We build end-of-line packing machines and sell them through regional dealers. Their customers are small food and drink packers who still stack cartons by hand, and we want to offer them a collaborative-robot palletizing station.

1. Volume is 300 stations a year, at a works cost under 30,000 euro each.
2. The arm is rated for 50 kg including its gripper. Cartons weigh up to 40 kg, measure 400 × 300 mm or more, and are at least 100 mm high.
3. It fills two pallets, one on each side, up to 1,200 × 1,200 mm and 150 mm high. It must reach every carton place, from the first layer to a stack 2,100 mm above the floor.
4. Cartons arrive by conveyor at one end, with their tops 800 to 1,100 mm above the floor. Some conveyors slope by 10 degrees. The operator stands at the other end.
5. It stacks at least six cartons a minute.
6. Without pallets it covers at most 1.7 × 1.9 m of floor and weighs under 800 kg. Dealers move it by forklift, with tines 125 × 50 mm that spread to 900 mm centres.
7. Supply is single-phase 230 V, 4.5 kW at most, and site air at 0.5 to 0.8 MPa from a 12 mm tube.
8. Dealers fit their own grippers too, so the tool face is ISO 9409-1-80-6-M8, with an M12 socket beside it.
9. The arm is protected to IP54 against carton dust and splashes.
10. It meets ISO 10218-1. If mains power fails, neither the arm nor the carton may drop.
11. A dealer's fitter must be able to change any axis's drive electronics while the arm stands in place.

# The design

**What the two pallets ask of the arm**

A gantry would have to span both pallets, about 3.4 m, and the floor limit is 1.7 m. So I put an arm between them. I set the pallets 90 mm off a 790 mm wide base, with the arm's first axis level with their middles. The middles of 300 mm wide carton places then lie 635 to 1,535 mm to the side and up to 450 mm fore and aft. The farthest is √(1,535² + 450²) = 1,600 mm away. I fix the working radius at 1,700 mm.

A four-axis arm keeps its gripper level and can't follow a conveyor that slopes, so I need six axes. The wrist puts the cups 220 mm beside the plane of the first axis, 185 mm ahead of J4 and 345 mm below it. The shoulder axis stands 1,760 mm above the floor.

The worst place is the far corner with the lowest carton, where the cups are at 250 mm. From J2 to J4 that is 1,400 mm out and 1,165 mm down, or 1,821 mm. An upper arm of 1,050 and a forearm of 800 give 1,850. A forearm of 750 gives 1,800 and misses. One of 500 also fails close in: folded to 160° it can't bring J4 nearer than 605 mm, and the nearest carton needs 411. With 800 the fold gives 405. J2 stands at 121° for that far corner, of its 125°.

The top of the stack needs only about 1,560 mm at the same corner. A lifting column would therefore add a guide, a drive and a cable chain for no extra place on the pallet. The column is fixed, which also serves the cost.

**Torque, axis by axis**

At the working radius the load hangs 1.69 m from J2: 50 × 9.81 × 1.69 = 829 N m. The links add roughly 620, so J2 holds about 1,450. A 16 N m motor through 121:1 at 80 % gives 1,549, and I rate the joint at 1,540 N m, 2,230 peak. J1 carries no gravity torque but swings the same mass, so it takes the same cartridge.

J3, with the forearm level, holds 50 × 9.81 × 0.985 = 483 N m, plus about 190 for forearm and wrists. That is 670 of 770 rated. J4 holds 91 + 14 = 105 of 140. J5 sees about 43 N m from a carton tilted by 10°, and J6 turns about the vertical. J4 to J6 share one small cartridge and one housing, so 900 alike are made each year.

Each joint has a strain-wave reducer with its own crossed-roller bearing, a frameless motor and a hollow shaft. A planetary gearbox would be cheaper, but it has backlash, and its sun gear leaves little room for the harness. Spring-applied brakes hold 25 × 121 = 3,025 N m at J2, 1,210 at J3 and 387 at the wrists, all well above the loads.

**Links**

Shoulder, upper arm root, elbow, forearm root and wrists are sand-cast in A356 and machined at their seats. At 300 a year, die-casting tools for pieces this large don't pay back, and milling them from billet wastes most of the metal. Each has one core, with 2.5 mm left for machining at the bores.

The upper arm tube is drawn 6061, 136 × 5 mm. Carbon fibre would save under 2 kg of its 4.2 kg. At half a metre from J2 that is about 9 N m of 1,450, so aluminium wins on cost. Both arm tubes are bonded on spigots and screwed.

From J2 on, a hub enters the next link's rim, where radial screws hold it and four hardened dowels carry the torque. The dowels are pressed into the hub and bedded in retaining compound in the rim, so any hub fits any rim of its size without backlash. They are unevenly spaced, so a link goes on one way only.

**Keeping it on the floor**

The column is 220 mm square with an 8 mm wall. At 1,450 N m its top tilts by about 0.2 mrad, 0.3 mm at the cups. The base is a welded steel frame under a 20 mm deck, which alone weighs 199 kg. That weight is useful: with feet 351 mm to each side the station resists about 685 × 9.81 × 0.351 = 2,360 N m. An emergency stop on the brakes can ask 4,500, so four brackets take M12 floor anchors. The remaining 2,140 N m over 706 mm, shared by two anchors, is 1.5 kN each, so I ask for anchors of 3 kN.

Two fork pockets, 150 × 70 mm inside and 870 mm apart, take the tines. A wing on each side stops the pallet with a 10 mm plate, and its sensor sits 6 mm behind the face that gets struck.

**Power, cables and air**

A mains-voltage drive bus would need thinner leads, but it would run through every joint's wire tube. I choose 48 V. The price is 16 mm² leads as far as J3. The harness hangs 1,250 mm free below J1, so a full turn twists it by 288° per metre, and the cable allows 360. The wrists are too short for that and get slip rings.

Site air feeds two ejectors on the gripper. Twenty 56 mm cups give 493 cm²; at 0.6 bar of vacuum that is 2,960 N, over seven times a 40 kg carton's weight. Each ejector locks its vacuum in and blows only to make good leaks; a blow-off valve, shut without power, lets the carton go. The air valve stays as set without power. The air hose runs outside, because a slip ring fills each wrist's 16 mm wire tube.

**Building and opening it**

Each cartridge is built and tested on the bench, then screwed into its casting. The links are joined, the harness is plugged and tied, and the covers go on. The whole arm is hoisted onto the column, where two dowels place it. Eight M12 screws go in from below through a 120 mm hand hole, so they can be retightened with the arm standing. Every drive board comes out through a cap or cover. At J2 a 144 mm window passes the 142 mm heat plate.

**Check against the brief**

- Cost: not costed yet; it has to be, against the limit of 30,000 euro. The fixed column, sand castings, aluminium tubes and three joint sizes serve it.
- Smallest carton: met, but the cups cover 334 × 296 mm, which leaves 2 mm at each end of a 300 mm side. A cup that misses is shut by its own check valve; without a row of four, the rest hold 2,360 N.
- Payload 50 kg: the 10 kg gripper leaves 40 for the carton. Level and within 1,700 mm, J2 holds 1,450 of its 1,540 N m, but the links' share is rough and has to be summed from their masses. Stretched right out, J2 is estimated at 1,680 N m, above its rating, so the controller holds the cups within that radius.
- Pallets and stack: met only with the pallets exactly in place, with 29 mm of reach and 4° of J2 to spare at the far corner, but only 6 mm before J3's fold limit at the nearest place. Floor marks can't hold a pallet to that, and nothing stops it sideways: the base needs a side stop for each, not in the model yet.
- Conveyor and slope: met in reach, with J4 1,257 mm from J2 (of 1,850) at 800 mm high and 1,300 mm out; the console is at the other end; whether the hose lets the gripper follow every slope is to be tested. On a 10° slope, with the load's middle 0.5 m below J4, that joint briefly holds about 147 N m: above its rated 140, under its peak of 217.
- Six a minute: to be tested. J1's longest swing is 132°, 0.9 s at 148°/s plus its ramps.
- Floor area: met without the air receiver, 1,505 × 1,716 mm over the wings and the anchor brackets; a place for the receiver has still to be found.
- Mass: met by calculation without the air receiver, at about 685 kg against a nominal 660, which leaves 115 kg for it; to be weighed.
- Forklift: met, with 25 and 20 mm of play.
- 4.5 kW: missed if the drive supplies give all they can. Their 4.4 kW, with losses and the 24 V side, draws about 5 kW. So the motion planner must hold the drives to about 3.9 kW; to be tested.
- Air: the inlet takes a 12 mm tube and the service unit 0.8 MPa; whether the ejectors reach 0.6 bar of vacuum on 0.5 MPa isn't shown, and must be worked out.
- Tool face and socket: met, with six M8 on 80 mm and a 50 mm pilot. The wrists' rims are 110 mm across where the standard has 100, and a gripper that centres on the flange's rim wouldn't go on. So the flange's front 12 mm, ahead of the socket, are turned down to 100 mm.
- IP54: not met yet. Foam rings, O-rings and gaskets close the joints and covers. J1's wire tube still opens through the column into the vented cabinet, and needs a seal round the harness; then the arm has to be tested.
- ISO 10218-1: to be assessed. On power failure the brakes set by springs and the valve holds the vacuum on, but only while site air lasts. A compressor on the same mains stops too. The ejectors lock the vacuum in, but without air they can't make good what leaks in through the carton, and then it drops: missed. They must be fed from an air receiver behind a non-return valve until the carton has been let down with the brake release button. The receiver's volume has to be found with the leakiest carton, and it may cost floor area and mass.
- Drive electronics: met; heat plates of 142 and 88 mm pass openings of at least 144 and 100 mm.

Three weak spots remain. The hose limits J1 to 150° one way and 120° the other; the pallets need 142 and 109. With J4 folded and the gripper tilted, the hose bends tightly, to an estimated radius of 50 mm. A kink there would starve the ejectors and drop the carton, so the controller bars poses that bend the hose tighter than its maker allows; whether every sloping conveyor can then still be served has to be tested. And the elbow rises to about 2.9 m with the hose loop above it, so dealers must check low ceilings.

The model that follows doesn't yet have the pallets' side stops, the harness seal, or the air receiver with its non-return valve. Please don't release the station before they are in: without the receiver, a carton could fall on someone.

design.py (build123d, millimetres) builds the pieces and their assembly, and ends with product, the parts list, where each made piece names the folder of its shop programs. Its other words: bodies: what moves as one, the first standing still; joins: how the copies of a body hold; joints: a tree, each at 0 in the pose drawn; stops: copies that meet at the end of a range; couples: gears, screws, belts and cables; cables: drawn only; order: each copy with the way it comes from, and how far; show: about six seconds of the product at work; yearly: how many are made in a year; spec: the ratings, loads, sizes and flows of such a product; drives: what moves each axis; tools: tool points with their payload. Part 1 of 5:

FILE: design.py
"""Cobot palletizer: a six-axis 50 kg arm on a fixed column, with its cabinet, base and suction gripper."""

import math
from dataclasses import dataclass
from functools import cache

from build123d import *


# ---- Base. The origin lies on the floor, under the arm's first axis.
FOOTPRINT_W, FOOTPRINT_L = 1505, 1716
BASE_W, BASE_FRONT, BASE_BOTTOM, DECK_TOP, DECK_T = 790, -790, 40, 200, 20
BRACKET_W, BRACKET_H, BRACKET_TOE, BRACKET_T, BRACKET_X = 80, 140, 56, 6, 355
BRACKET_HOLES, BRACKET_SLOT, WASHER_T = [(x, z) for x in (-20, 20) for z in (70, 120)], (25, 11), 2  # the slots take up the levelling
BASE_L = FOOTPRINT_L - 2 * BRACKET_TOE
BASE_REAR = BASE_FRONT + BASE_L
FRAME_H = DECK_TOP - DECK_T - BASE_BOTTOM
END_T, RAIL_T, RAIL_FLANGE, RAIL_BEND = 10, 6, 75, 8
FORK_W, FORK_H, FORK_WALL, FORK_PLAY, FORK_Y = 160, 80, 5, 1, (-470, 400)
BEAM_W, BEAM_WALL, BEAM_Y = 80, 5, (-115, 115)
PAD_W, PAD_T, PAD_IN, LEVEL_THREAD = 60, 20, 55, 20  # the feet stand under the rails, PAD_IN from the base's ends
PAD_X = BASE_W / 2 - RAIL_T - RAIL_BEND - PAD_W / 2
WING_FRONT, WING_T, WING_BEND, WING_ROOT_T = 600, 3, 3, 10
WING_L, WING_W, WING_H = (FOOTPRINT_W - BASE_W) / 2, BASE_REAR - WING_FRONT, DECK_TOP - BASE_BOTTOM
WING_BOLTS = [(y, z) for y in (-65, 65) for z in (-25, 25)]
SENSOR_X, SENSOR_D, SENSOR_L, SENSOR_SUNK, SENSOR_NUT_T = 605, 30, 60, 6, 5
STOP_H, STOP_T = 120, 10  # the plate behind each wing's front, which takes the pallet's blow
DECK_WAY, CABLE_WAY, BUSH_L = (150, 245), 30, 16  # cables pass the steel in plastic bushes

# ---- Column
COLUMN_W, COLUMN_WALL, COLUMN_CORNER, COLUMN_TOP = 220, 8, 16, 1567
COLUMN_CAP_T, COLUMN_CAP_PLATE, COLUMN_SEAT_D, COLUMN_BORE = 24, 25, 226, 80  # the foot's seat is milled into the cap after welding
COLUMN_EYES = [(x, y) for x in (-90, 90) for y in (-90, 90)]  # threads for the eyebolts that hoist the column
SOLE_W, SOLE_T, GUSSET_W, GUSSET_H, GUSSET_T = 380, 20, 70, 250, 10
SOLE_BOLTS = [(a * x, b * y) for x, y in ((160, 55), (55, 160)) for a in (-1, 1) for b in (-1, 1)]
COLUMN_WAY_Z, COLUMN_WAY_D = 600, 64  # the arm's plug passes here
HAND_HOLE_D, HAND_HOLE_Z, HAND_COVER = 120, 1462, (170, 156, 2)  # in the column's back, for the foot's bolts
HAND_COVER_SCREWS = [(x, z) for x in (-72, 72) for z in (-65, 65)]
BOX_H, BOX_D, BOX_T, BOX_SOCKET_Z, BOX_GUARD_Z, BOX_SCREW_X, BOX_SCREW_Z = 80, 50, 2, 1540, 1502, 80, 1522
SOCKET_FLANGE, SOCKET_SCREWS = (44, 44, 3), [(x, z) for x in (-17, 17) for z in (-17, 17)]
AIR_SET_Z, VALVE_Z, AIR_SCREW_X = 820, 1000, 40

# ---- Cabinet
CAB_W, CAB_T, CAB_BEND, CAB_FRONT, CAB_KNEE, CAB_TOP, CAB_SLOPE, CAB_FLANGE = 410, 2, 2, -775, 1120, 1430, 55, 32
CAB_STEP, CAB_LOW, CAB_REAR = -260, 1380, 290  # the lower rear section round the column
CAB_ROUND = 16  # of the console's knee, brow and back; the upright edges are dressed welds and less round
CAB_BROW = CAB_FRONT + (CAB_TOP - CAB_KNEE) / math.tan(math.radians(CAB_SLOPE))
CAB_SCREW_X, CAB_SCREW_Y = CAB_W / 2 + 18, (-748, -240, 10, 265)
VENT_L, VENT_W, VENT_PITCH, VENT_COUNT, VENT_Z = 160, 5, 12, 15, 320
FAN_W, FAN_STUDS = 204, [(x, z) for x in (-94, 94) for z in (-94, 94)]
ISOLATOR_Z, PANEL_HOLE = 807, 22.3
PANEL_W, PANEL_H, PANEL_T, PANEL_CORNER, PANEL_UP = 360, 316, 3, 20, 196  # _UP: measured up the slope
SCREEN_W, SCREEN_H, SCREEN_DEPTH, SCREEN_UP = 312, 232, 36, 224
SCREEN_SCREWS, JACK_X, JACK_L, JACK_BAR = (140, 60), 166, 40, (46, 150, 4)
BUTTON_UP, BUTTON_X = 72, (-110, -55, 0, 55, 110, 150)  # stop, three push buttons, reset, mode selector
LAMP_X, LAMP_Y = 160, -500
DOOR_Y, DOOR_Z, DOOR_W, DOOR_H, DOOR_D, DOOR_T, DOOR_LAP = -500, 660, 440, 850, 20, 1.5, 22
HINGE_OUT, HINGE_BACK, HINGE_Z, HINGE_PLAY, LOCK_Y = 14, 9, (360, 960), 0.5, -668
HATCH_W, HATCH_H, HATCH_Z, HATCH_LAP = 300, 460, 900, 24
HATCH_SCREWS = [(x, z) for x in (-138, 138) for z in (-218, 0, 218)]
HOSE_D, HOSE_GLAND, MAINS_GLAND, AIR_INLET = 36, (-148, 0), (110, 300), (-110, 300)
GROMMET_D, GROMMET_HOLE = 80, 90
PLATE_Y, PLATE_W, PLATE_H, PLATE_T, PLATE_POST = -520, 420, 860, 4, 16  # the electrical backplate
PLATE_SCREWS = [(u, v) for u in (-195, 195) for v in (-415, 415)]
DIN_L, DIN_PITCH, DIN_SCREW_U = 380, 225, (-170, 170)  # DIN rail TS 35 x 7.5; 105 or more stay free between two rows
DIN_ROWS = [DIN_PITCH * (1.5 - row) for row in range(4)]
DIN_W, DIN_H, DIN_TILT = 35, 7.5, 4  # a unit is hooked on, tilted by so many degrees
# On the rails, all within the door's opening: along the rail, row, width, height, depth
DIN_UNITS = {"Controller": (95, 0, 150, 110, 100), "IO module": (-55, 0, 110, 100, 70), "Converter": (-150, 0, 32, 120, 102),
             "Breaker": (155, 1, 36, 86, 72), "Mains filter": (95, 1, 55, 110, 70), "Control supply": (0, 1, 82, 120, 125), "Safety relay": (-120, 1, 90, 100, 114),
             "Contactor": (147, 2, 55, 114, 110), "Second contactor": (87, 2, 55, 114, 110), "Terminal block": (-8, 2, 120, 70, 52), "Wrist breaker": (-94, 2, 36, 90, 80), "Arm connector": (-153, 2, 66, 120, 60),
             "Backup supply": (110, 3, 120, 120, 110), "Rail monitor": (10, 3, 23, 90, 90), "Wrist rail monitor": (-20, 3, 23, 90, 90), "Brake chopper": (-120, 3, 110, 110, 100)}
ARM_PLUG, ARM_PLUG_UP = (52, 60), 20  # diameter and length
# On the bulkhead, in the fan's draught, screwed on by two ears: width, height and depth, and their x and z
SUPPLY, SUPPLY_SPOTS, RESISTOR, RESISTOR_SPOTS, EAR = (178, 278, 64), [(-100, 390), (-100, 815)], (60, 335, 30), [(-140, 1190), (140, 1190)], 12
EARTH_DECK, EARTH_BULKHEAD, EARTH_DOOR, EARTH_COLLAR, EARTH_WASHER_T = (-60, -420), (40, 850), (-340, 1000), 1, 0.7  # earth studs
HOLDER_Y, HOLDER_Z, HOLDER_W, HOLDER_D, HOLDER_H, HOLDER_LIP, HOLDER_SCREW_X = -150, 760, 170, 60, 290, 40, 60  # outside the right wall
PENDANT_SOCKET_Y, RELEASE_Y, SIDE_PANEL_Z = -400, -600, 1130  # the pendant's socket and the brake release button in that wall

# ---- Arm
GAP, DUST_T = 3, 4  # between two links, and the foam ring that is squeezed into it
RUNNING_T, RUNNING_LEDGE = 2, 2  # the steel ring on which the foam runs, and the ledge under its edge
FOOT_D, FOOT_H = 220, 90
FOOT_BORE, FOOT_PCD, FOOT_WELL, FOOT_BOLT_ANGLES = 140, 178, (21, 28), (30, 60, 120, 150, 210, 240, 300, 330)
HUB_DOWEL, HUB_DOWEL_R, HUB_DOWEL_ANGLE = (6, 16), 79, 7.5  # it clocks J1's hub in the foot
SHOULDER_D, SHOULDER_H, NECK_D, NECK_Z, NECK_REACH, LID_T = 268, 227, 250, 100, 152, 10
ROOT_D, ROOT_Z, ROOT_DOWN, ROOT_UP = 256, 107, 132, 135
ROOT_END_T, ROOT_WINDOW_D, ROOT_COVER, ROOT_COVER_SCREWS = 20, 144, (184, 88, 10), (82, 40)  # the cover: length, degrees, corner
UPPER_ARM, UPPER_TUBE_D, UPPER_TUBE_WALL, UPPER_LAP = 1050, 136, 5, 60
ELBOW_D, ELBOW_L, ELBOW_Z, ELBOW_STUB_D, ELBOW_REACH, ELBOW_CAP_L = 210, 184, 84, 154, 150, 30
KNUCKLE_D, KNUCKLE_Z, KNUCKLE_NECK_D, KNUCKLE_BACK, KNUCKLE_ROUND, KNUCKLE_REACH = 216, 140, 184, 112, 96, 190
SPINE_W, SPINE_FLANK, SPINE_RISE, SPINE_END = 44, 8, 1, 70  # the flat band round the forearm root's back
FACET_ANGLE, FACET_OUT, FACET_T, FACET_BEVEL, FACET_RECESS = 45, 82, 4, 1.5, (108, 28, 2.5)
FACET_OUTLINE = [(-56, -96, 44), (66, -40, 58), (66, 40, 58), (-56, 96, 44)]
FOREARM, FORE_TUBE_D, FORE_TUBE_WALL, FORE_LAP, FITTING_COLLAR = 800, 90, 4, 50, 6
WRIST_D, WRIST_L, WRIST_Z, WRIST_STUB_D, WRIST_REACH, WRIST_CAP_L = 122, 176, 100, 110, 82, 24
FLANGE_L, FLANGE_PCD, FLANGE_PILOT, FLANGE_END, FLANGE_SOCKET_Z = 50, 80, 50, (100, 12), 27  # ISO 9409-1-80-6-M8; _END: diameter and length of the front end
CAST_WALL, STOCK, LAP_SCREW, UPPER_BORE, FORE_BORE = 7, 2.5, 12, 108, 64
TUBE_SKIM = 0.75  # bored out of a tube's wall where it is bonded
THROAT_D, THROAT_DEPTH = 92, 62  # bored in a wrist's housing, round the motor case
SLIP_RING, SLIP_ROTOR, SLIP_FLANGE, SLIP_PCD = (15.5, 60), (12, 5), (38, 2), 30  # diameters and lengths; in each wrist's wire tube
SLIP_LEADS = (3.4, 0.2), (-0.6, -2.5), (-0.6, 2.5)  # the minus lead, the bus cable and the plus lead leave its rotor in a trefoil
TOOL_BOARD_D, TOOL_STANDOFF, TOOL_INLET, PIGTAIL_PLUG, PIGTAIL_X = 48, 14, (9, 20, 9), (8, 11, 5), -15.5  # inside the tool flange
CLAMP_W, CLAMP_WALL, CLAMP_DRAFT, CLAMP_SLIT, CLAMP_RIB_Y, UPPER_CLAMPS, FORE_CLAMPS = 28, 4, 0.15, 3, 11, (280, 884), (250, 696)
LEAN, DROOP = 5, 1

# ---- Gripper
SPACER_D, SPACER_L, SPACER_BORE = 100, 100, 44
YOKE_L, YOKE_W, YOKE_T, YOKE_SCREW_Y = 340, 120, 15, 45
BAR_X, BAR_W, BAR_H, BAR_L, BAR_WALL, BAR_SIDE, BAR_CAP_T = 110, 120, 42, 306, 10, 12, 6
BAR_SCREW_X, BAR_CAP_SCREW_Z, EJECTOR_Y, EJECTOR_H = (BAR_W - BAR_SIDE) / 2, 11, -125, 40
CUP_D, CUP_H, CUP_THREAD, CUPS = 56, 35, 10, [(x, y) for x in (-29, 29) for y in (-120, -60, 0, 60, 120)]
MANIFOLD_H, MANIFOLD_SCREW_Y, EJECTOR_PORT, EJECTOR_RING = 50, 32, 12, 19
GASKET_T, GASKET_SEATED, LINER_T, LINER_SEATED = 1, 0.8, 3, 2  # flat rubber and foam: as cut, and under their covers


# ---- Joint cartridges. z runs from the link's front face, past the reducer
@dataclass(frozen=True)
class Board:
    name: str
    d: float
    hole: float
    screw_r: float
    tracks: tuple  # radii at which the output and the motor encoder are read
    rings: tuple  # outer diameters of their magnetic rings
    lead_r: tuple  # radii of the motor and the brake socket
    mouths: tuple  # x of the sockets that face the wire tube, and of those that face outward
    sides: tuple  # y of the power and of the bus sockets
    power: tuple  # socket with its plug: length, width, height
    bus: tuple
    motor: tuple  # the motor's plug
    cables: tuple  # thickness of the minus lead, the bus cable, the wrists' plus lead and the main axes' plus lead
    lanes: tuple  # y at which they leave their plugs
    power_pins: tuple  # count, pitch, pad, hole
    bus_pitch: float
    motor_pins: tuple  # pitch, pad, hole
    plate: tuple  # the heat plate under the board: diameter, bore
    post: tuple  # its posts: radius, thickness, width, thread
    tie_w: float


ARM_BOARD = Board("Arm", 136, 42, 61, (27, 42), (66, 96), (59.5, 62), (-24, 58), (6.2, -13.6), (34, 27, 13), (20, 12, 13), (33, 11, 14),
                  (7, 5, 4.4, 7), (1.4, -10, -4.8, 8.9), (3, 9, 7, 4.4), 3, (10.5, 7.6, 5), (142, 49), (61.5, 12, 30, 5), 4.8)
WRIST_BOARD = Board("Wrist", 84, 22, 37, (16.5, 26), (40, 60), (34, 37), (-16, 35), (4.8, -6.4), (22, 14, 8), (12, 8, 8), (18, 6, 10),
                    (4.4, 5, 4.4), (0.5, -4.9, 5.2), (2, 7, 4.4, 2.8), 2, (5.5, 3.4, 1.8), (88, 29), (35, 7, 16, 4), 2.5)
BOARDS = ARM_BOARD, WRIST_BOARD
BOARD_T, HEAT_PLATE_T, HEAT_PLATE_RIM, CABLE_PLATE_T, POST_ANGLE = 1.6, 6, 2, 2, 56
HEAT_PAD_T, BOARD_WASHER = 0.6, (3.2, 7, 0.5)  # the board is screwed down on four washers, and squeezes the pad to their thickness
SHIM_T, PLATE_DOWEL_D, PLATE_DOWEL_IN, PLATE_DOWEL_ANGLE = 0.5, 5, 5, 150
HEAD, HEAD_GAP, BRAKE_PLUG, PLUG_WALL, PLUG_DEPTH = (8, 6, 7), 0.5, (8, 6, 9), 1, 6
PILOT_L, SEAL_W, CORD, KEY, BRAKE_HUB_L, CLIP, SET_SCREW = 6.5, 7, 2, (4, 4, 12), 14, (0.75, 2.5, 1), 3  # CLIP: depth of its groove, radial wall, thickness


@dataclass(frozen=True)
class Joint:
    name: str
    gear: int  # size of the strain-wave reducer
    ratio: int
    ring: tuple  # its fixed ring: diameter, width
    spline: tuple  # its output: diameter, length before the ring
    wave: tuple  # its wave generator: diameter, width
    pilot_d: float
    ring_screws: tuple  # circle, count, thread, length
    hub_screws: tuple
    port_screws: tuple  # radial, into the hub: distance from the rim, places round it, thread, tapped depth
    dowels: tuple  # radial too: diameter, length in the hub, angles; they are uneven, so that a link goes on one way only
    hub: tuple  # diameter, length inside the next link, diameter of its dish
    flange_t: float
    case_d: float
    motor: tuple  # stator diameter, stator bore, stack, end winding, lead
    bearing: tuple
    seals: tuple  # outer diameters, in the hub and in the motor case
    shaft_bore: float
    tube: tuple  # diameter, wall
    tube_bearing: tuple
    brake: tuple  # diameter, width, screw circle
    thread: float  # of the small screws
    dust_d: float  # that of the narrowest rim which carries the foam ring
    board: Board
    relief: float = 0  # the housing's mouth is so much wider than the ring, for the heads of the ring screws

    back = property(lambda s: s.spline[1] + s.ring[1])
    seat = property(lambda s: s.back + s.flange_t)
    seat_back = property(lambda s: s.seat + 2.5 * s.ring_screws[2] + 6)
    floor = property(lambda s: s.back + 4 + s.bearing[2])
    stack_z = property(lambda s: s.floor + 2 + s.motor[3])
    shield_z = property(lambda s: s.stack_z + s.motor[2] + s.motor[3] + 2)
    case_end = property(lambda s: s.shield_z + 4)
    brake_z = property(lambda s: s.case_end + s.bearing[2])
    shaft_end = property(lambda s: s.brake_z + s.brake[1] + 7)
    track_z = property(lambda s: s.shaft_end + 5)
    tube_end = property(lambda s: s.track_z + 2 * SET_SCREW)
    board_z = property(lambda s: s.track_z + HEAD_GAP + HEAD[2])
    plate_z = property(lambda s: s.board_z - BOARD_WASHER[2] - HEAT_PLATE_T)
    clip_z = property(lambda s: s.brake_z + BRAKE_HUB_L)
    hub_face = property(lambda s: -GAP - s.hub[1])
    nose_d = property(lambda s: s.bearing[0] - 5)
    land_d = property(lambda s: s.bearing[0] - 2)
    rotor_seat = property(lambda s: s.bearing[0] + 4)
    lead_way = property(lambda s: s.motor[4] + 1.5)
    dust_bore = property(lambda s: s.hub[0] + 6)
    running_d = property(lambda s: s.ring[0] + s.relief + 2 * RUNNING_LEDGE)


LARGE = Joint("Large", 58, 121, (240, 42), (195, 33), (146, 26), 156, (226, 16, 8, 65), (178, 12, 10, 30), (11.5, 12, 8, 20), (12, 16, (45, 135, 225, 345)), (202, 24, 144), 8, 180,
              (160, 100, 34, 8, 7), (60, 78, 10), (68, 72), 44, (42, 4), (40, 50, 6), (110, 26, 98), 4, FOOT_D, ARM_BOARD)
MEDIUM = Joint("Medium", 45, 121, (190, 32), (155, 26), (113, 20), 122, (180, 18, 6, 50), (140, 12, 8, 25), (10, 12, 6, 16), (8, 12, (45, 135, 225, 345)), (160, 20, 110), 7, 150,
               (132, 82, 32, 7, 7), (50, 65, 7), (58, 62), 34, (32, 3), (30, 37, 4), (110, 19, 98), 4, KNUCKLE_NECK_D, ARM_BOARD, relief=2)
SMALL = Joint("Small", 25, 121, (110, 21), (85, 16), (62, 14), 68, (102, 12, 4, 35), (77, 16, 4, 20), (8, 8, 5, 13), (6, 10, (0, 90, 180, 315)), (90, 16, 50), 6, 90,
              (76, 48, 24, 6, 2.5), (35, 47, 7), (42, 45), 22, (21, 2.5), (20, 27, 4), (62, 24, 54), 3, WRIST_STUB_D, WRIST_BOARD)
WAVE_Z, DISH_Z, TUBE_Z = 8, -11, -9
PRESS, SNUG, SLIP, BOND, CAST_SLIP = 0.03, 0.02, 0.05, 0.1, 0.12  # on the diameter; the last in the milled bores of the castings
DOWEL_OVER, DOWEL_BED = 0.012, 0.3  # of a pin to m6; and the play of a rim's hole round it, which retaining compound fills

# Metric threads: pitch, clearance hole, cap head, counterbore, hexagon key
THREADS = {3: (0.5, 3.4, 5.5, 6, 2.5), 4: (0.7, 4.5, 7, 8, 3), 5: (0.8, 5.5, 8.5, 10, 4), 6: (1, 6.6, 10, 11, 5), 8: (1.25, 9, 13, 14, 6),
           10: (1.5, 11, 16, 17, 8), 12: (1.75, 13.5, 18, 20, 10), 16: (2, 17.5, 24, 26, 14), 20: (2.5, 22, 30, 33, 17)}
BUTTON_HEADS = {3: 5.7, 4: 7.6, 5: 9.5, 6: 10.5, 8: 14}
CLINCH_HOLE, POST_HOLE = 6.4, 8.7  # self-clinching nut M5 and standoff M6
SOCKET_THREAD = (12, 1)  # of a round connector to IEC 61076-2-101


# ---- Features that many pieces share
UP, DOWN = (Align.CENTER, Align.CENTER, Align.MIN), (Align.CENTER, Align.CENTER, Align.MAX)
CUT = Mode.SUBTRACT
X, Y, Z = Vector(1, 0, 0), Vector(0, 1, 0), Vector(0, 0, 1)


def frame(origin, z, x):
    return Plane(origin, x_dir=x, z_dir=z).location


def section(points, plane=Plane.XZ):
    """A sketch of the closed outline through points: (u, v), or (u, v, radius) at a rounded corner."""
    with BuildSketch(plane) as sketch:
        Polygon(*[p[:2] for p in points], align=None)
        for u, v, radius in [p for p in points if len(p) == 3]:
            fillet(sketch.vertices().sort_by_distance((u, v, 0))[0], radius)
    return sketch.sketch


def band(inner_d, outer_d, z0, z1, edge=0):
    """Half section of a ring, its corners broken by edge."""
    a, b = inner_d / 2, outer_d / 2
    if not edge:
        return [(a, z0), (b, z0), (b, z1), (a, z1)]
    return [(a + edge, z0), (b - edge, z0), (b, z0 + edge), (b, z1 - edge), (b - edge, z1), (a + edge, z1), (a, z1 - edge), (a, z0 + edge)]


def strip(path, t, bend, plane):
    """Section of a bent sheet of thickness t that lies to the left of path; bend is the inner radius."""
    points = [Vector(p) for p in path]
    ways = [(b - a).normalized() for a, b in zip(points, points[1:])]
    near, far = [], []
    for point, before, after in zip(points, [ways[0], *ways], [*ways, ways[-1]]):
        other = point + Z.cross(before + after) * (t / (1 + before.dot(after)))
        turn = before.cross(after).Z
        radii = [(), ()] if abs(turn) < 1e-9 else [(bend + t,), (bend,)] if turn > 0 else [(bend,), (bend + t,)]
        near.append((point.X, point.Y, *radii[0]))
        far.append((other.X, other.Y, *radii[1]))
    return section(near + far[::-1], plane)


def circle(pcd, count, z, way=1, start=0):
    """Places on a bolt circle; their z points up (way 1) or down (way -1)."""
    return [Rot(0, 0, start + 360 * k / count) * Pos(pcd / 2, 0, z) * Rot(0 if way > 0 else 180, 0, 0) for k in range(count)]


def spokes(d, angles, z):
    """Places round a cylinder; their z points outward."""
    return [Rot(0, 0, angle) * Pos(d / 2, 0, z) * Rot(0, 90, 0) for angle in angles]


def evenly(count):
    """Angles that start half a pitch from +x."""
    return [360 * (k + 0.5) / count for k in range(count)]


def radial(d, count, z):
    return spokes(d, evenly(count), z)


def on(place, others):
    """Places or (x, y) points, as they lie in the frame of place."""
    return [place * (p if isinstance(p, Location) else Pos(*p)) for p in others]


@dataclass
class Holes:
    """Like holes, each entering at a place whose z points out of the work."""
    places: list
    d: float
    depth: float
    tapped: bool = False
    blind: bool = False
    reamed: bool = False
    sink: float = 0  # countersink, across
    well: tuple = ()  # counterbore: diameter, depth
    fine: float = 0  # pitch of a fine thread

    pitch = property(lambda h: h.fine or THREADS[h.d][0])
    drill_d = property(lambda h: round(h.d - h.pitch + 0.01, 1) if h.tapped else h.d)
    drill_depth = property(lambda h: h.depth + 3 * h.pitch if h.tapped and h.blind else h.depth)
    seats = property(lambda h: [p * Pos(0, 0, -h.well[1] if h.well else (2.24 * h.screw - h.sink) / 2 if h.sink else 0) for p in h.places])
    screw = property(lambda h: max(d for d in THREADS if d < h.d))  # the thread that passes a clearance hole

    def outline(self):
        r, core = self.d / 2, self.drill_d / 2
        mouth = [(self.well[0] / 2, 0.3), (self.well[0] / 2, -self.well[1]), (r, -self.well[1])] if self.well else [(self.sink / 2 + 0.3, 0.3), (r, r - self.sink / 2)] if self.sink else [(r, 0.3)]
        pilot = [(core, -self.depth), (core, -self.drill_depth)] if self.tapped and self.blind else []
        return [(0, 0.3), *mouth, (r, -self.depth), *pilot, (0, -self.drill_depth - 0.6 * core * self.blind)]


def tapped(places, thread, depth, blind=True):
    return Holes(places, thread, depth, tapped=True, blind=blind)


def passed(places, thread, depth, sunk=None, well=0):
    """Clearance holes; sunk: a countersunk head lies so far below the face; well: depth of a counterbore."""
    return Holes(places, THREADS[thread][1], depth, sink=0 if sunk is None else 2.24 * thread + 2 * sunk, well=(THREADS[thread][3], well) if well else ())


def drill(*patterns):
    """Cuts the holes into the piece that is being built."""
    for holes in patterns:
        with BuildPart(mode=Mode.PRIVATE) as tool:
            revolve(section(holes.outline()), Axis.Z)
        with Locations(*holes.places):
            add(tool.part, mode=CUT)


def threads(holes):
    """The tapped holes of a bought piece, as the product lists them."""
    return [thread(holes.d, holes.pitch, p.position, (p * Pos(0, 0, -holes.depth)).position) for p in holes.places]


def thread(d, pitch, start, end, male=False):
    return {"male": male, "d": d, "pitch": pitch, "from": list(start), "to": list(end)}


def turned(outline, *patterns):
    """A round piece from its half section and its holes."""
    with BuildPart() as piece:
        revolve(section(outline), Axis.Z)
        drill(*patterns)
    return piece.part


def plate(width, height, t, *patterns, corner=0):
    """A flat piece on z = 0, centred, with its holes."""
    with BuildPart() as piece:
        with BuildSketch():
            RectangleRounded(width, height, corner) if corner else Rectangle(width, height)
        extrude(amount=t)
        drill(*patterns)
    return piece.part


def tray(width, height, depth, t, *patterns):
    """A sheet whose four edges are folded back: its face lies on z = depth, its rim on z = 0."""
    with BuildPart() as piece:
        for plane, across, along in ((Plane.XZ, width, height), (Plane.YZ, height, width)):
            extrude(strip([(across / 2, 0), (across / 2, depth), (-across / 2, depth), (-across / 2, 0)], t, t, plane), along / 2 - 2 * t, both=True)
        drill(*patterns)
    return piece.part


def box_tube(width, height, wall, length, corner, *patterns):
    """A length of rectangular hollow section, from z = 0."""
    with BuildPart() as piece:
        with BuildSketch():
            RectangleRounded(width, height, corner)
            RectangleRounded(width - 2 * wall, height - 2 * wall, corner - wall, mode=CUT)
        extrude(amount=length)
        drill(*patterns)
    return piece.part


def groove(seat_d, z, play=SLIP):
    """Points of an O-ring groove from z upward in a spigot: the cord is squeezed by a quarter."""
    r = seat_d / 2
    return [(r - play / 2, z), (r - 0.75 * CORD, z), (r - 0.75 * CORD, z + 1.35 * CORD), (r - play / 2, z + 1.35 * CORD)]


# ---- Standard parts
def screw(outline, key, top):
    with BuildPart() as piece:
        revolve(section(outline), Axis.Z)
        with BuildSketch(Plane.XY.offset(top)):
            RegularPolygon(key / 2, 6, major_radius=False)
        extrude(amount=-0.6 * key, mode=CUT)
    return piece.part


def shank(d, length):
    return [(0, -length), (0.4 * d, -length), (d / 2, 0.1 * d - length)]


@cache
def make_cap_screw(d, length):  # ISO 4762
    head, key = THREADS[d][2] / 2, THREADS[d][4]
    return screw([*shank(d, length), (d / 2, 0), (head, 0), (head, 0.9 * d), (head - 0.1 * d, d), (0, d)], key, d)


@cache
def make_sunk_screw(d, length):  # ISO 10642
    return screw([*shank(d, length), (d / 2, -0.62 * d), (1.12 * d, 0), (0, 0)], 0.62 * d, 0)


@cache
def make_button_screw(d, length):  # ISO 7380
    head = BUTTON_HEADS[d] / 2
    return screw([*shank(d, length), (d / 2, 0), (head, 0), (head, 0.1 * d), (0.8 * head, 0.36 * d), (0.48 * head, 0.55 * d), (0, 0.55 * d)], 0.6 * d, 0.55 * d)


@cache
def make_set_screw():  # ISO 4026
    return screw([*shank(SET_SCREW, SET_SCREW), (SET_SCREW / 2, 0), (0, 0)], SET_SCREW / 2, 0)


def make_hex_screw(d, length, across):  # ISO 4017
    with BuildPart() as piece:
        revolve(section([*shank(d, length), (d / 2, 0), (0, 0)]), Axis.Z)
        with BuildSketch():
            RegularPolygon(across / 2, 6, major_radius=False)
        extrude(amount=0.7 * d)
    return piece.part


@cache
def make_nut(d, across, height):
    with BuildPart() as piece:
        with BuildSketch():
            RegularPolygon(across / 2, 6, major_radius=False)
            Circle(d / 2, mode=CUT)
        extrude(amount=height)
    return piece.part


def make_washer(bore, d, t):
    return turned(band(bore, d, 0, t))


def make_dowel(d, length):  # ISO 2338
    return turned([(0, 0), (0.4 * d, 0), (d / 2, 0.1 * d), (d / 2, length - 0.1 * d), (0.4 * d, length), (0, length)])


def make_pull_dowel(d, length):  # ISO 8735; it is drawn by the thread in its outer end, on z = 0
    r, bore = (d + DOWEL_OVER) / 2, {6: 4, 8: 5, 12: 6}[d] / 2
    return turned([(0, -length), (0.4 * d, -length), (r, 0.15 * d - length), (r, -0.3), (r - 0.3, 0), (bore, 0), (bore, -d), (0, -d - 1)])


def make_bush(d, length, wall, play):
    """Lines a cable's hole, in which it is glued; its collar lies on z = 0."""
    r = d / 2
    return turned([(r - wall, -length), (r - play / 2, -length), (r - play / 2, 0), (r + wall, 0), (r + wall, wall), (r - wall, wall)])


@cache
def make_clinch_nut():
    return turned([(2.5, -0.9), (CLINCH_HOLE / 2, -0.9), (CLINCH_HOLE / 2, 0), (4.35, 0), (4.35, 2), (2.5, 2)])


@cache
def make_o_ring(seat_d):
    with BuildPart() as piece:
        Torus((seat_d - 0.5 * CORD) / 2, CORD / 2)
    return piece.part


# ---- Joint cartridge: reducer, motor, brake, encoders and drive board round a hollow shaft
def ring_places(s, z, way):
    pcd, count, _, _ = s.ring_screws
    return circle(pcd, count, z, way, 180 / count)


def hub_places(s, z):
    """They fall between the radial screws."""
    pcd, count, _, _ = s.hub_screws
    return circle(pcd, count, z, -1, 180 / s.port_screws[1] - 180 / count)


def case_places(s, z):
    return circle(s.ring_screws[0] - 2, 2, z)


def shield_places(s, z):
    return circle((s.case_d + s.motor[0]) / 2, 4, z, start=10)


def brake_places(s, z):
    return circle(s.brake[2], 3, z)


def post_places(board, z):
    """Two beside the power stage, and two opposite."""
    return [Rot(0, 0, angle) * Pos(board.post[0], 0, z) for angle in (POST_ANGLE, 180 - POST_ANGLE, 180 + POST_ANGLE, -POST_ANGLE)]


def plate_dowel_places(board, z):
    """They centre the heat plate on the end shield."""
    return circle(2 * board.post[0], 2, z, start=PLATE_DOWEL_ANGLE)


def plate_dowel_length(s):
    return 5 * math.ceil((s.plate_z - s.brake_z + PLATE_DOWEL_IN + 6) / 5)


def plate_dowel_z(s):
    return s.plate_z + PLATE_DOWEL_IN - plate_dowel_length(s)


def board_screw_places(board, z):
    return circle(2 * board.screw_r, 4, z, start=45)


def key_places(s):
    """The keys of the wave generator and of the brake disc, on the floors of their keyways."""
    return [frame((d / 2 - 2.5, 0, z), X, Z) for d, z in ((s.nose_d, WAVE_Z + s.wave[1] / 2), (s.land_d, s.brake_z + BRAKE_HUB_L / 2))]


def ring_threads(s):
    return tapped(case_places(s, s.back), s.thread, 8)


def spline_threads(s):
    d = s.hub_screws[2]
    return tapped(hub_places(s, 0), d, 1.5 * d + 4)


def make_reducer_ring(s):
    """Outer ring of the crossed roller bearing, with the flexspline."""
    outer, inner, flex, pilot = (s.ring[0] - CAST_SLIP) / 2, s.spline[0] / 2 + 0.2, s.wave[0] / 2, s.pilot_d / 2
    outline = [(inner, s.spline[1]), (outer, s.spline[1]), (outer, s.back), (pilot + 0.5, s.back), (pilot, s.back - 0.5), (pilot, s.back - 7), (flex, s.back - 7),
               (flex, WAVE_Z - 0.5), (flex + 1.5, WAVE_Z - 0.5), (flex + 1.5, s.back - 9), (inner, s.back - 9)]
    return turned(outline, passed(ring_places(s, s.spline[1], -1), s.ring_screws[2], s.ring[1]), ring_threads(s))


def make_circular_spline(s):
    """The reducer's output, with the inner ring of the crossed roller bearing."""
    outer, teeth, pilot = s.spline[0] / 2, s.wave[0] / 2 + 1.7, s.pilot_d / 2
    return turned([(pilot + 0.5, 0), (outer, 0), (outer, s.back - 9.2), (teeth, s.back - 9.2), (teeth, 7), (pilot, 7), (pilot, 0.5)], spline_threads(s))


def keyed(outline, bore):
    """A hub with a keyway through it."""
    with BuildPart() as piece:
        revolve(section(outline), Axis.Z)
        Box(bore / 2 + 1.8, KEY[0], 500, align=(Align.MIN, Align.CENTER, Align.CENTER), mode=CUT)
    return piece.part


def make_wave_generator(s):
    return keyed(band(s.nose_d, s.wave[0] - 0.4, WAVE_Z, WAVE_Z + s.wave[1], 0.5), s.nose_d)


def hub_outline(s, collar=True):
    """The collar stops it on a link's rim; J1's hub has none, and stands on its face."""
    r, dish, pilot, seal, tube, face = (s.hub[0] - CAST_SLIP) / 2, s.hub[2] / 2, (s.pilot_d - SLIP) / 2, s.seals[0] / 2, (s.tube_bearing[0] + BOND) / 2, s.hub_face
    way, stop = s.tube[0] / 2 - s.tube[1], s.hub[0] / 2 + 2.5
    top = [(r, -GAP), (stop, -GAP), (stop, 0)] if collar else [(r, -0.5), (r - 0.5, 0)]
    return [(way + 1, DISH_Z), (dish, DISH_Z, 3), (dish, face + 0.5), (dish + 0.5, face), (r - 1, face), (r, face + 1), *top, (pilot, 0),
            *groove(s.pilot_d, 1.8), (pilot, PILOT_L - 0.7), (pilot - 0.7, PILOT_L), (seal + 0.5, PILOT_L), (seal, PILOT_L - 0.5), (seal, PILOT_L - SEAL_W),
            (tube + 0.5, PILOT_L - SEAL_W), (tube, PILOT_L - SEAL_W - 0.5), (tube, TUBE_Z), (way, TUBE_Z), (way, DISH_Z + 1)]


def slip_places(z, way=-1):
    """The three screws of a slip ring."""
    return circle(SLIP_PCD, 3, z, way)


def hub_holes(s):
    """Those along the axis. The small hub's dish takes a slip ring."""
    d = s.hub_screws[2]
    return [passed(hub_places(s, s.hub_face), d, -s.hub_face, well=d + 2), *[tapped(slip_places(DISH_Z), 3, 7)] * (s is SMALL)]


def foot_screw_places(z):
    """Midway between the hub's own screws."""
    count = LARGE.hub_screws[1]
    return circle(FOOT_PCD, count, z, -1, 180 / count)


def hub_dowel_place(z, way):
    return circle(2 * HUB_DOWEL_R, 1, z, way, HUB_DOWEL_ANGLE)


def base_hub_holes():
    face, (d, length) = LARGE.hub_face, HUB_DOWEL
    return [*hub_holes(LARGE), tapped(foot_screw_places(face), 10, -face, blind=False), Holes(hub_dowel_place(face, -1), d, length / 2, blind=True, reamed=True)]


def make_base_hub():
    """Twelve M10 at 25 kN each clamp its face to the foot. A stop by the brakes, 4500 N m, takes 8.4 kN off the worst of them, and friction holds 4000 N m about the axis."""
    return turned(hub_outline(LARGE, collar=False), *base_hub_holes())


def port_places(s, rim, d):
    """Of the radial screws and of the radial dowels, on a diameter below the frame rim."""
    back, count, _, _ = s.port_screws
    screws = [angle for angle in evenly(count) if angle not in s.dowels[2]]
    return [on(rim, spokes(d, angles, -back)) for angles in (screws, s.dowels[2])]


def port_seats(s, rim):
    """Threads and reamed holes in a hub or spigot that enters a link's rim. The dowels are pressed in here; they carry the torque and the tilting moment."""
    (screws, dowels), (d, length, _) = port_places(s, rim, s.hub[0]), s.dowels
    return [tapped(screws, *s.port_screws[2:]), Holes(dowels, d, length + 2, blind=True, reamed=True, sink=d + 1)]


def port_holes(s, rim, rim_d):
    """The holes for them in that rim. The dowels pass with play and are bedded in retaining compound, so that any hub fits any rim and has no backlash in it."""
    (screws, dowels), wall, d = port_places(s, rim, rim_d), (rim_d - s.hub[0]) / 2, s.dowels[0] + DOWEL_BED
    return [passed(screws, s.port_screws[2], wall + 1, sunk=0.5), Holes(dowels, d, wall + 1, sink=d + 1)]


def hub_ports(s):
    return port_seats(s, Pos(0, 0, -GAP))


def make_output_hub(s):
    return turned(hub_outline(s), *hub_holes(s), *hub_ports(s))


def wire_tube_outline(s):
    """Its front end is bonded in the hub; one journal at its rear end takes the bearing and the output encoder's ring."""
    (d, _, width), outer, way, edge = s.tube_bearing, s.tube[0] / 2, s.tube[0] / 2 - s.tube[1], 0.4
    front, rear, shoulder = d / 2, (d - SNUG) / 2, s.shaft_end - width - 0.5
    return [(way + edge, TUBE_Z), (front - edge, TUBE_Z), (front, TUBE_Z + edge), (front, 0), (outer, 0), (outer, shoulder), (rear, shoulder),
            (rear, s.tube_end - edge), (rear - edge, s.tube_end), (way + edge, s.tube_end), (way, s.tube_end - edge), (way, TUBE_Z + edge)]


def make_wire_tube(s):
    return turned(wire_tube_outline(s))


def case_outline(s):
    """The front bearing floats in it, on the wave washer."""
    flange, wall, stator, pilot = (s.ring[0] - CAST_SLIP) / 2, s.case_d / 2, s.motor[0] / 2, (s.pilot_d - SLIP) / 2
    seal, lip, bearing, front = s.seals[1] / 2, s.bearing[0] / 2 + 4, (s.bearing[1] + SNUG) / 2, s.back - PILOT_L
    return [(seal + 0.5, front), (pilot - 0.7, front), (pilot, front + 0.7), *groove(s.pilot_d, front + 2), (pilot, s.back), (flange, s.back), (flange, s.seat - 0.7), (flange - 0.7, s.seat),
            (wall, s.seat), (wall, s.case_end - 0.5), (wall - 0.5, s.case_end), (stator + 0.5, s.case_end), (stator, s.case_end - 0.5), (stator, s.stack_z), (stator - 1, s.stack_z), (stator - 1, s.floor),
            (bearing + 0.5, s.floor), (bearing, s.floor - 0.5), (bearing, s.back + 3), (lip, s.back + 3), (lip, front + SEAL_W), (seal, front + SEAL_W), (seal, front + 0.5)]


def case_holes(s):
    return [passed(ring_places(s, s.seat, 1), s.ring_screws[2], s.flange_t), passed(case_places(s, s.seat), s.thread, s.flange_t, sunk=0.2), tapped(shield_places(s, s.case_end), s.thread, 11)]


def make_motor_case(s):
    return turned(case_outline(s), *case_holes(s))


def shield_outline(s):
    """The rear bearing locates the rotor both ways: its outer ring is clamped between this lip and the brake."""
    outer, pilot, bearing, lip = s.case_d / 2, (s.motor[0] - SLIP) / 2, (s.bearing[1] + SNUG) / 2, s.bearing[0] / 2 + 4
    return [(lip, s.shield_z), (pilot - 0.5, s.shield_z), (pilot, s.shield_z + 0.5), (pilot, s.case_end), (outer, s.case_end), (outer, s.brake_z - 0.5), (outer - 0.5, s.brake_z),
            (bearing + 0.5, s.brake_z), (bearing, s.brake_z - 0.5), (bearing, s.case_end), (lip, s.case_end)]


def shield_holes(s):
    t = s.brake_z - s.shield_z
    return [passed(shield_places(s, s.brake_z), s.thread, s.bearing[2]), tapped(brake_places(s, s.brake_z), s.thread, t, blind=False),
            tapped(post_places(s.board, s.brake_z), s.board.post[3], t, blind=False), Holes(motor_pins(s.board, s.brake_z), s.lead_way, t),
            Holes(plate_dowel_places(s.board, s.brake_z), PLATE_DOWEL_D, s.brake_z - plate_dowel_z(s), blind=True, reamed=True, sink=PLATE_DOWEL_D + 0.6)]


def make_end_shield(s):
    return turned(shield_outline(s), *shield_holes(s))


def lead_bush_places(s):
    """Each phase lead passes its own bush with its crimped contact, which then clicks into the motor's plug."""
    return [p * Rot(180, 0, 0) for p in motor_pins(s.board, s.shield_z)]


def make_lead_bush(s):
    return make_bush(s.lead_way, s.brake_z - s.shield_z, 0.6, BOND)


def shaft_steps(s):
    """Diameter and end of each step: wave generator, seal, bearing, shoulder, collar, rotor, bearing, brake and encoder."""
    journal = s.bearing[0] + PRESS / 2
    return [(s.nose_d + PRESS, WAVE_Z + s.wave[1]), (s.land_d, s.back + 4), (journal, s.floor), (s.rotor_seat, s.stack_z - 4), (s.rotor_seat + 4, s.stack_z), (s.rotor_seat, s.case_end),
            (journal, s.brake_z - 0.5), (s.land_d - SNUG, s.shaft_end)]


def tube_bearing_lip(s):
    """Radius of the shoulders that touch only the outer ring of the wire tube's bearing."""
    return s.tube_bearing[1] / 2 - 1.5


def shaft_outline(s):
    steps, start, points = shaft_steps(s), 0.5, []
    for k, (d, end) in enumerate(steps):
        points += [(d / 2 - 0.4, start), (d / 2, start + 0.4)] if k <= 4 else [(d / 2, start)]
        points += [(d / 2, end - 0.4), (d / 2 - 0.4, end)] if k >= 4 else [(d / 2, end)]
        start = end
    land, root, clip_end = steps[-1][0] / 2, s.land_d / 2 - CLIP[0], s.clip_z + CLIP[2] + 0.1
    points[-2:-2] = [(land, s.clip_z), (root, s.clip_z), (root, clip_end), (land, clip_end)]
    bore, seat, lip, floor = s.shaft_bore / 2, s.tube_bearing[1] / 2, tube_bearing_lip(s), s.shaft_end - s.tube_bearing[2]
    return [(bore, 0.5), *points, (seat + 0.4, s.shaft_end), (seat, s.shaft_end - 0.4), (seat, floor), (lip, floor), (lip, floor - 0.5), (bore, floor - 0.5)]


def make_rotor_shaft(s):
    with BuildPart() as piece:
        revolve(section(shaft_outline(s)), Axis.Z)
        with BuildSketch(*key_places(s)):  # keyways to DIN 6885
            SlotOverall(KEY[2], KEY[0])
        extrude(amount=KEY[1], mode=CUT)
    return piece.part


@cache
def make_key():
    with BuildPart() as piece:
        with BuildSketch():
            SlotOverall(KEY[2], KEY[0])
        extrude(amount=KEY[1])
    return piece.part


def make_stator(s):
    outer, inner, (_, _, stack, winding, _), z = (s.motor[0] - BOND) / 2, s.motor[1] / 2, s.motor, s.stack_z
    return turned([(inner, z), (inner + 1, z), (inner + 1, z - winding, 2), (outer - 1.5, z - winding, 2), (outer - 1.5, z), (outer, z),
                   (outer, z + stack), (outer - 1.5, z + stack), (outer - 1.5, z + stack + winding, 2), (inner + 1, z + stack + winding, 2), (inner + 1, z + stack), (inner, z + stack)])


def make_rotor(s):
    return turned(band(s.rotor_seat + BOND, s.motor[1] - 1.2, s.stack_z, s.stack_z + s.motor[2], 0.4))


def raceway(bearing, play):
    """Where a bearing's rings part, from z = 0 up: the row of balls goes with the inner ring."""
    d, outer, width = bearing
    land, crest = (d + 0.4 * (outer - d)) / 2 + play, (d + 0.7 * (outer - d)) / 2 + play
    return [(land, 0), (land, width / 4 - play), (crest, width / 4 - play), (crest, 3 * width / 4 + play), (land, 3 * width / 4 + play), (land, width)]


def make_inner_ring(bearing):
    r, width = bearing[0] / 2, bearing[2]
    return turned([(r, 0.3), (r + 0.3, 0), *raceway(bearing, 0), (r + 0.3, width), (r, width - 0.3)])


def make_outer_ring(bearing):
    r, width = bearing[1] / 2, bearing[2]
    return turned([(r, 0.3), (r - 0.3, 0), *raceway(bearing, 0.02), (r - 0.3, width), (r, width - 0.3)])


def make_wave_washer(s):
    return turned(band(s.bearing[0] + 8, s.bearing[1] - 0.5, s.back + 3, s.back + 4))


def make_shaft_clip(s):
    """It holds the brake's hub, and with it the rear bearing's inner ring, against the shaft's shoulder."""
    depth, wall, t = CLIP
    with BuildPart() as piece:
        revolve(section(band(s.land_d - 2 * depth, s.land_d + 2 * (wall - depth), s.clip_z, s.clip_z + t)), Axis.Z, 345)
    return piece.part


def make_lip_seal(shaft_d, outer_d):
    """Its open side, with the lip, faces +z."""
    a, b = shaft_d / 2, outer_d / 2
    return turned([(a + 0.6, 0), (b, 0), (b, SEAL_W), (b - 1.5, SEAL_W), (b - 1.5, 1.5), (a + 2, 1.5), (a + 2, 6), (a + 0.6, 6), (a, 5), (a + 0.6, 3)])


def brake_holes(s):
    return passed(brake_places(s, s.brake_z + s.brake[1]), s.thread, s.brake[1], well=s.brake[1] - 13)


def make_brake_body(s):
    bore, room, z = s.bearing[0] / 2 + 4, s.brake[2] / 2 - s.thread, s.brake_z
    return turned([(bore, z), (s.brake[0] / 2, z), (s.brake[0] / 2, z + s.brake[1]), (bore, z + s.brake[1]), (bore, z + 6.2), (room, z + 6.2), (room, z + 2.8), (bore, z + 2.8)], brake_holes(s))


def make_brake_disc(s):
    """With the splined hub on which it floats."""
    bore, hub, disc, z = s.land_d / 2, s.bearing[0] / 2 + 2, s.brake[2] / 2 - s.thread - 0.5, s.brake_z
    return keyed([(bore, z), (hub, z), (hub, z + 3), (disc, z + 3), (disc, z + 6), (hub + 1, z + 6), (hub + 1, s.clip_z), (bore, s.clip_z)], s.land_d)


def track_sizes(s):
    """Of the output and the motor encoder's ring: bore, diameter where its two set screws enter, and their height."""
    return (s.tube_bearing[0], s.tube_bearing[0] + 2 * SET_SCREW, s.tube_end - SET_SCREW), (s.land_d, s.board.rings[1], s.shaft_end - SET_SCREW)


def track_threads(bore, d, z):
    return tapped(spokes(d, (0, 90), z), SET_SCREW, (d - bore) / 2 + 0.2, blind=False)


def set_screw_places(bore, _, z):
    return spokes(bore - SNUG + 2 * SET_SCREW, (0, 90), z)


def make_motor_track(s):
    """It stops on the shaft's end, and keeps the wire tube's bearing in."""
    bore, lip, room, outer, front = s.land_d / 2, tube_bearing_lip(s), s.board.rings[0] / 2 + 1.5, s.board.rings[1] / 2, s.shaft_end - 2 * SET_SCREW
    return turned([(bore, front), (outer, front), (outer, s.track_z), (room, s.track_z), (room, s.shaft_end + 1), (lip, s.shaft_end + 1), (lip, s.shaft_end), (bore, s.shaft_end)], track_threads(*track_sizes(s)[1]))


def make_output_track(s):
    """It stops on that bearing's inner ring."""
    bore, outer, face = s.tube_bearing[0] / 2, s.board.rings[0] / 2, s.shaft_end + 1.5
    foot, collar = bore + 1.2, bore + SET_SCREW
    return turned([(bore, s.shaft_end), (foot, s.shaft_end), (foot, face), (outer, face), (outer, s.track_z), (collar, s.track_z), (collar, s.tube_end), (bore, s.tube_end)], track_threads(*track_sizes(s)[0]))


def post_length(s):
    return s.plate_z - s.brake_z - SHIM_T


def post_hole(s):
    return passed([Pos(0, 0, post_length(s))], s.board.post[3], post_length(s))


def make_board_post(s):
    """It leads the heat plate's heat into the end shield."""
    return plate(*s.board.post[1:3], post_length(s), post_hole(s))

def make_post_shim(board):
    """Before the board goes on, the depth from the heat plate's floor to the code rings is gauged through the slot for the read heads.
    Shims of 0.3 to 0.7 are then chosen that bring the reading gap to 0.5 within 0.05."""
    return plate(*board.post[1:3], SHIM_T, passed([Pos(0, 0, SHIM_T)], board.post[3], SHIM_T))


def power_pins(board, socket):
    """Plus, minus and, on the main axes, the wrists' plus."""
    count, pitch, pad, _ = board.power_pins
    return on(socket, [(pad - board.power[0], ((count - 1) / 2 - k) * pitch) for k in range(count)])


def bus_pins(board, socket):
    return on(socket, [(row * board.bus_pitch - board.bus[0], k * board.bus_pitch) for row in (1, 2) for k in (-1, 0, 1)])


def motor_pins(board, z=BOARD_T):
    return on(Pos(0, board.lead_r[0], z), [(k * board.motor_pins[0], 0) for k in (-1, 0, 1)])


def make_drive_board(board):
    return turned(band(board.hole, board.d, 0, BOARD_T), Holes(board_screw_places(board, BOARD_T), 3.2, BOARD_T), Holes(motor_pins(board), board.motor_pins[2], BOARD_T),
                  *[Holes(power_pins(board, socket), board.power_pins[3], BOARD_T) for socket in socket_places(board, 0)])


def socket_places(board, k):
    """The power (k = 0) or the bus sockets on top of the board: toward the wire tube, then outward. x points out of the mouth."""
    return [Pos(x, board.sides[k], BOARD_T) for x in board.mouths]


def head_places(board):
    return [frame((0, -track, 0), -Z, X) for track in board.tracks]


def lead_places(board, z=0):
    """The motor and the brake socket, under the board."""
    return [frame((0, board.lead_r[0], z), -Z, X), frame((0, -board.lead_r[1], z), -Z, X)]


def underlay(board, d, t, *patterns):
    """A ring under the board, open for the read heads, the two plugs and the pins of the sockets."""
    margin, play = board.power_pins[2] / 2 + 0.5, 3 * BOND
    with BuildPart() as piece:
        with BuildSketch():
            Circle(d / 2)
            Circle(board.plate[1] / 2, mode=CUT)
            Rectangle(HEAD[0] + 2, board.tracks[1] + HEAD[1] / 2 + 1, align=(Align.CENTER, Align.MAX), mode=CUT)
            for place, plug in zip(lead_places(board), (board.motor, BRAKE_PLUG)):
                with Locations(place.position):
                    Rectangle(plug[0] + play, plug[1] + play, mode=CUT)
            for power, bus in zip(socket_places(board, 0), socket_places(board, 1)):
                xs, ys, _ = zip(*[p.position for p in power_pins(board, power) + bus_pins(board, bus)])
                left = min(0, *xs) - margin
                with Locations((left, min(ys) - margin)):
                    RectangleRounded(max(xs) + margin - left, max(ys) - min(ys) + 2 * margin, 2, align=Align.MIN, mode=CUT)
        extrude(amount=t)
        drill(*patterns)
    return piece.part


def heat_plate_holes(board):
    t = HEAT_PLATE_T
    return [passed(post_places(board, t), board.post[3], t, sunk=0.1), tapped(board_screw_places(board, t), 3, t, blind=False), Holes(plate_dowel_places(board, t), PLATE_DOWEL_D + SLIP, t, reamed=True)]


def heat_plate_blank(board):
    return underlay(board, board.plate[0], HEAT_PLATE_T + HEAT_PLATE_RIM)


def board_seat_d(board):
    return board.d + 2 * BOND


def make_heat_plate(board):
    """Its rim centres the board. It cools the board, backs it where it is plugged, and holds the motor's and the brake's plug, onto which the board is pushed."""
    r, top = board_seat_d(board) / 2, HEAT_PLATE_T + HEAT_PLATE_RIM
    with BuildPart() as piece:
        add(heat_plate_blank(board))
        revolve(section([(0, HEAT_PLATE_T), (r, HEAT_PLATE_T), (r, top - 0.3), (r + 0.3, top), (0, top)]), Axis.Z, mode=CUT)
        drill(*heat_plate_holes(board))
    return piece.part


def make_heat_pad(board):
    """It keeps the board's washers in their places."""
    return underlay(board, board.d, HEAT_PAD_T, Holes(board_screw_places(board, HEAT_PAD_T), BOARD_WASHER[1], HEAT_PAD_T))


def standoff_threads(length):
    return [thread(3, 0.5, (0, 0, 0), (0, 0, -8), male=True), thread(3, 0.5, (0, 0, length), (0, 0, length - 5))]


def make_standoff(length):
    with BuildPart() as piece:
        with BuildSketch():
            RegularPolygon(2.5, 6, major_radius=False)
        extrude(amount=length)
        Cylinder(1.5, 8, align=DOWN)
        drill(tapped([Pos(0, 0, length)], 3, 5))
    return piece.part


def over_sockets(board):
    return Pos(0, 0, BOARD_T + board.power[2])


def bundle(board):
    """The harness lies between these two y where it leaves its plugs."""
    return min(y - d / 2 for y, d in zip(board.lanes, board.cables)), max(y + d / 2 for y, d in zip(board.lanes, board.cables))


def make_cable_plate(board):
    """A spine on two cross bars. The harness is tied to it at both mouths, so that its pull and twist stay off the plugs."""
    (near, far), x, bar = bundle(board), board_screw_places(board, 0)[0].position.X, 9
    with BuildPart() as piece:
        with BuildSketch():
            with Locations((-x, near)):
                Rectangle(x + board.mouths[1] + board.tie_w + 3, far - near, align=Align.MIN)
            with Locations((-x, 0), (x, 0)):
                SlotCenterToCenter(2 * x, bar, rotation=90)
        extrude(amount=CABLE_PLATE_T)
        drill(passed(board_screw_places(board, CABLE_PLATE_T), 3, CABLE_PLATE_T))
    return piece.part


def tie_places(board):
    return [over_sockets(board) * Pos(x + 0.5, 0) for x in board.mouths]


def make_cable_tie(board):
    (near, far), low, t = bundle(board), -max(board.cables) - 0.3, 1
    with BuildPart() as piece:
        extrude(section([(near - t, low - t, 3), (far + t, low - t, 3), (far + t, CABLE_PLATE_T + t, t), (near - t, CABLE_PLATE_T + t, t)], Plane.YZ), board.tie_w, dir=X)
        extrude(section([(near, low, 2), (far, low, 2), (far, CABLE_PLATE_T), (near, CABLE_PLATE_T)], Plane.YZ), board.tie_w, dir=X, mode=CUT)
        with Locations((0, 0, CABLE_PLATE_T)):  # its head
            Box(board.tie_w, 5, 4, align=(Align.MIN, Align.CENTER, Align.MIN))
    return piece.part


def make_side_socket(length, width, height):
    """A keyed socket with its plug; the cable leaves along +x."""
    with BuildPart() as piece:
        extrude(section([(-width / 2, 0), (width / 2, 0), (width / 2, height - 2), (width / 2 - 2, height), (-width / 2, height)], Plane.YZ), length, dir=-X)
    return piece.part


def keyed_mouth(length, width, wall):
    a, b, key = length / 2 - wall, width / 2 - wall, 1
    return section([(-a, -b), (a, -b), (a, b - key), (a - key, b), (-a, b)], Plane.XY)


def make_top_socket(length, width, _):
    """It reaches from the board into its plug."""
    with BuildPart() as piece:
        extrude(keyed_mouth(length, width, PLUG_WALL + 0.1), PLUG_DEPTH, dir=Z)
    return piece.part


def make_top_plug(length, width, height):
    """Its mouth lies on z = 0; the leads leave along +z."""
    with BuildPart() as piece:
        Box(length, width, height, align=UP)
        extrude(keyed_mouth(length, width, PLUG_WALL), PLUG_DEPTH, dir=Z, mode=CUT)
    return piece.part


def make_read_head():
    return plate(*HEAD)


SLIP_BACK, SLIP_END = DISH_Z - SLIP_FLANGE[1], DISH_Z + SLIP_RING[1] + SLIP_ROTOR[1]


def make_slip_ring():
    """A wrist is too short for a harness to twist in. The capsule's flange is screwed into the hub's dish; its rotor, drawn in one with it, is turned by its three leads."""
    r, rotor, flange, end = SLIP_RING[0] / 2, SLIP_ROTOR[0] / 2, SLIP_FLANGE[0] / 2, DISH_Z + SLIP_RING[1]
    return turned([(0, SLIP_BACK), (flange, SLIP_BACK), (flange, DISH_Z), (r, DISH_Z), (r, end - 0.5), (r - 0.5, end), (rotor, end), (rotor, SLIP_END), (0, SLIP_END)],
                  passed(slip_places(SLIP_BACK), 3, SLIP_FLANGE[1]))


def make_dust_ring(s):
    return turned(band(s.dust_bore, s.dust_d, 0, DUST_T))


def make_running_ring(s):
    """It closes the housing's mouth over the ring screws, flush with its face, so that the foam is squeezed over its whole width."""
    return turned(band(s.dust_bore, s.running_d - 2 * BOND, 0, RUNNING_T))


# ---- Links. A casting is its outside less its cored room, which runs on into the core prints; the seats are then machined.
PRINT_L = 40
SHOULDER_RIM = frame((NECK_REACH, 0, NECK_Z), X, Z)
WRIST_RIM = frame((WRIST_REACH, 0, WRIST_Z), X, Z)
KNUCKLE_RIM = frame((0, 0, 0), -Z, X)
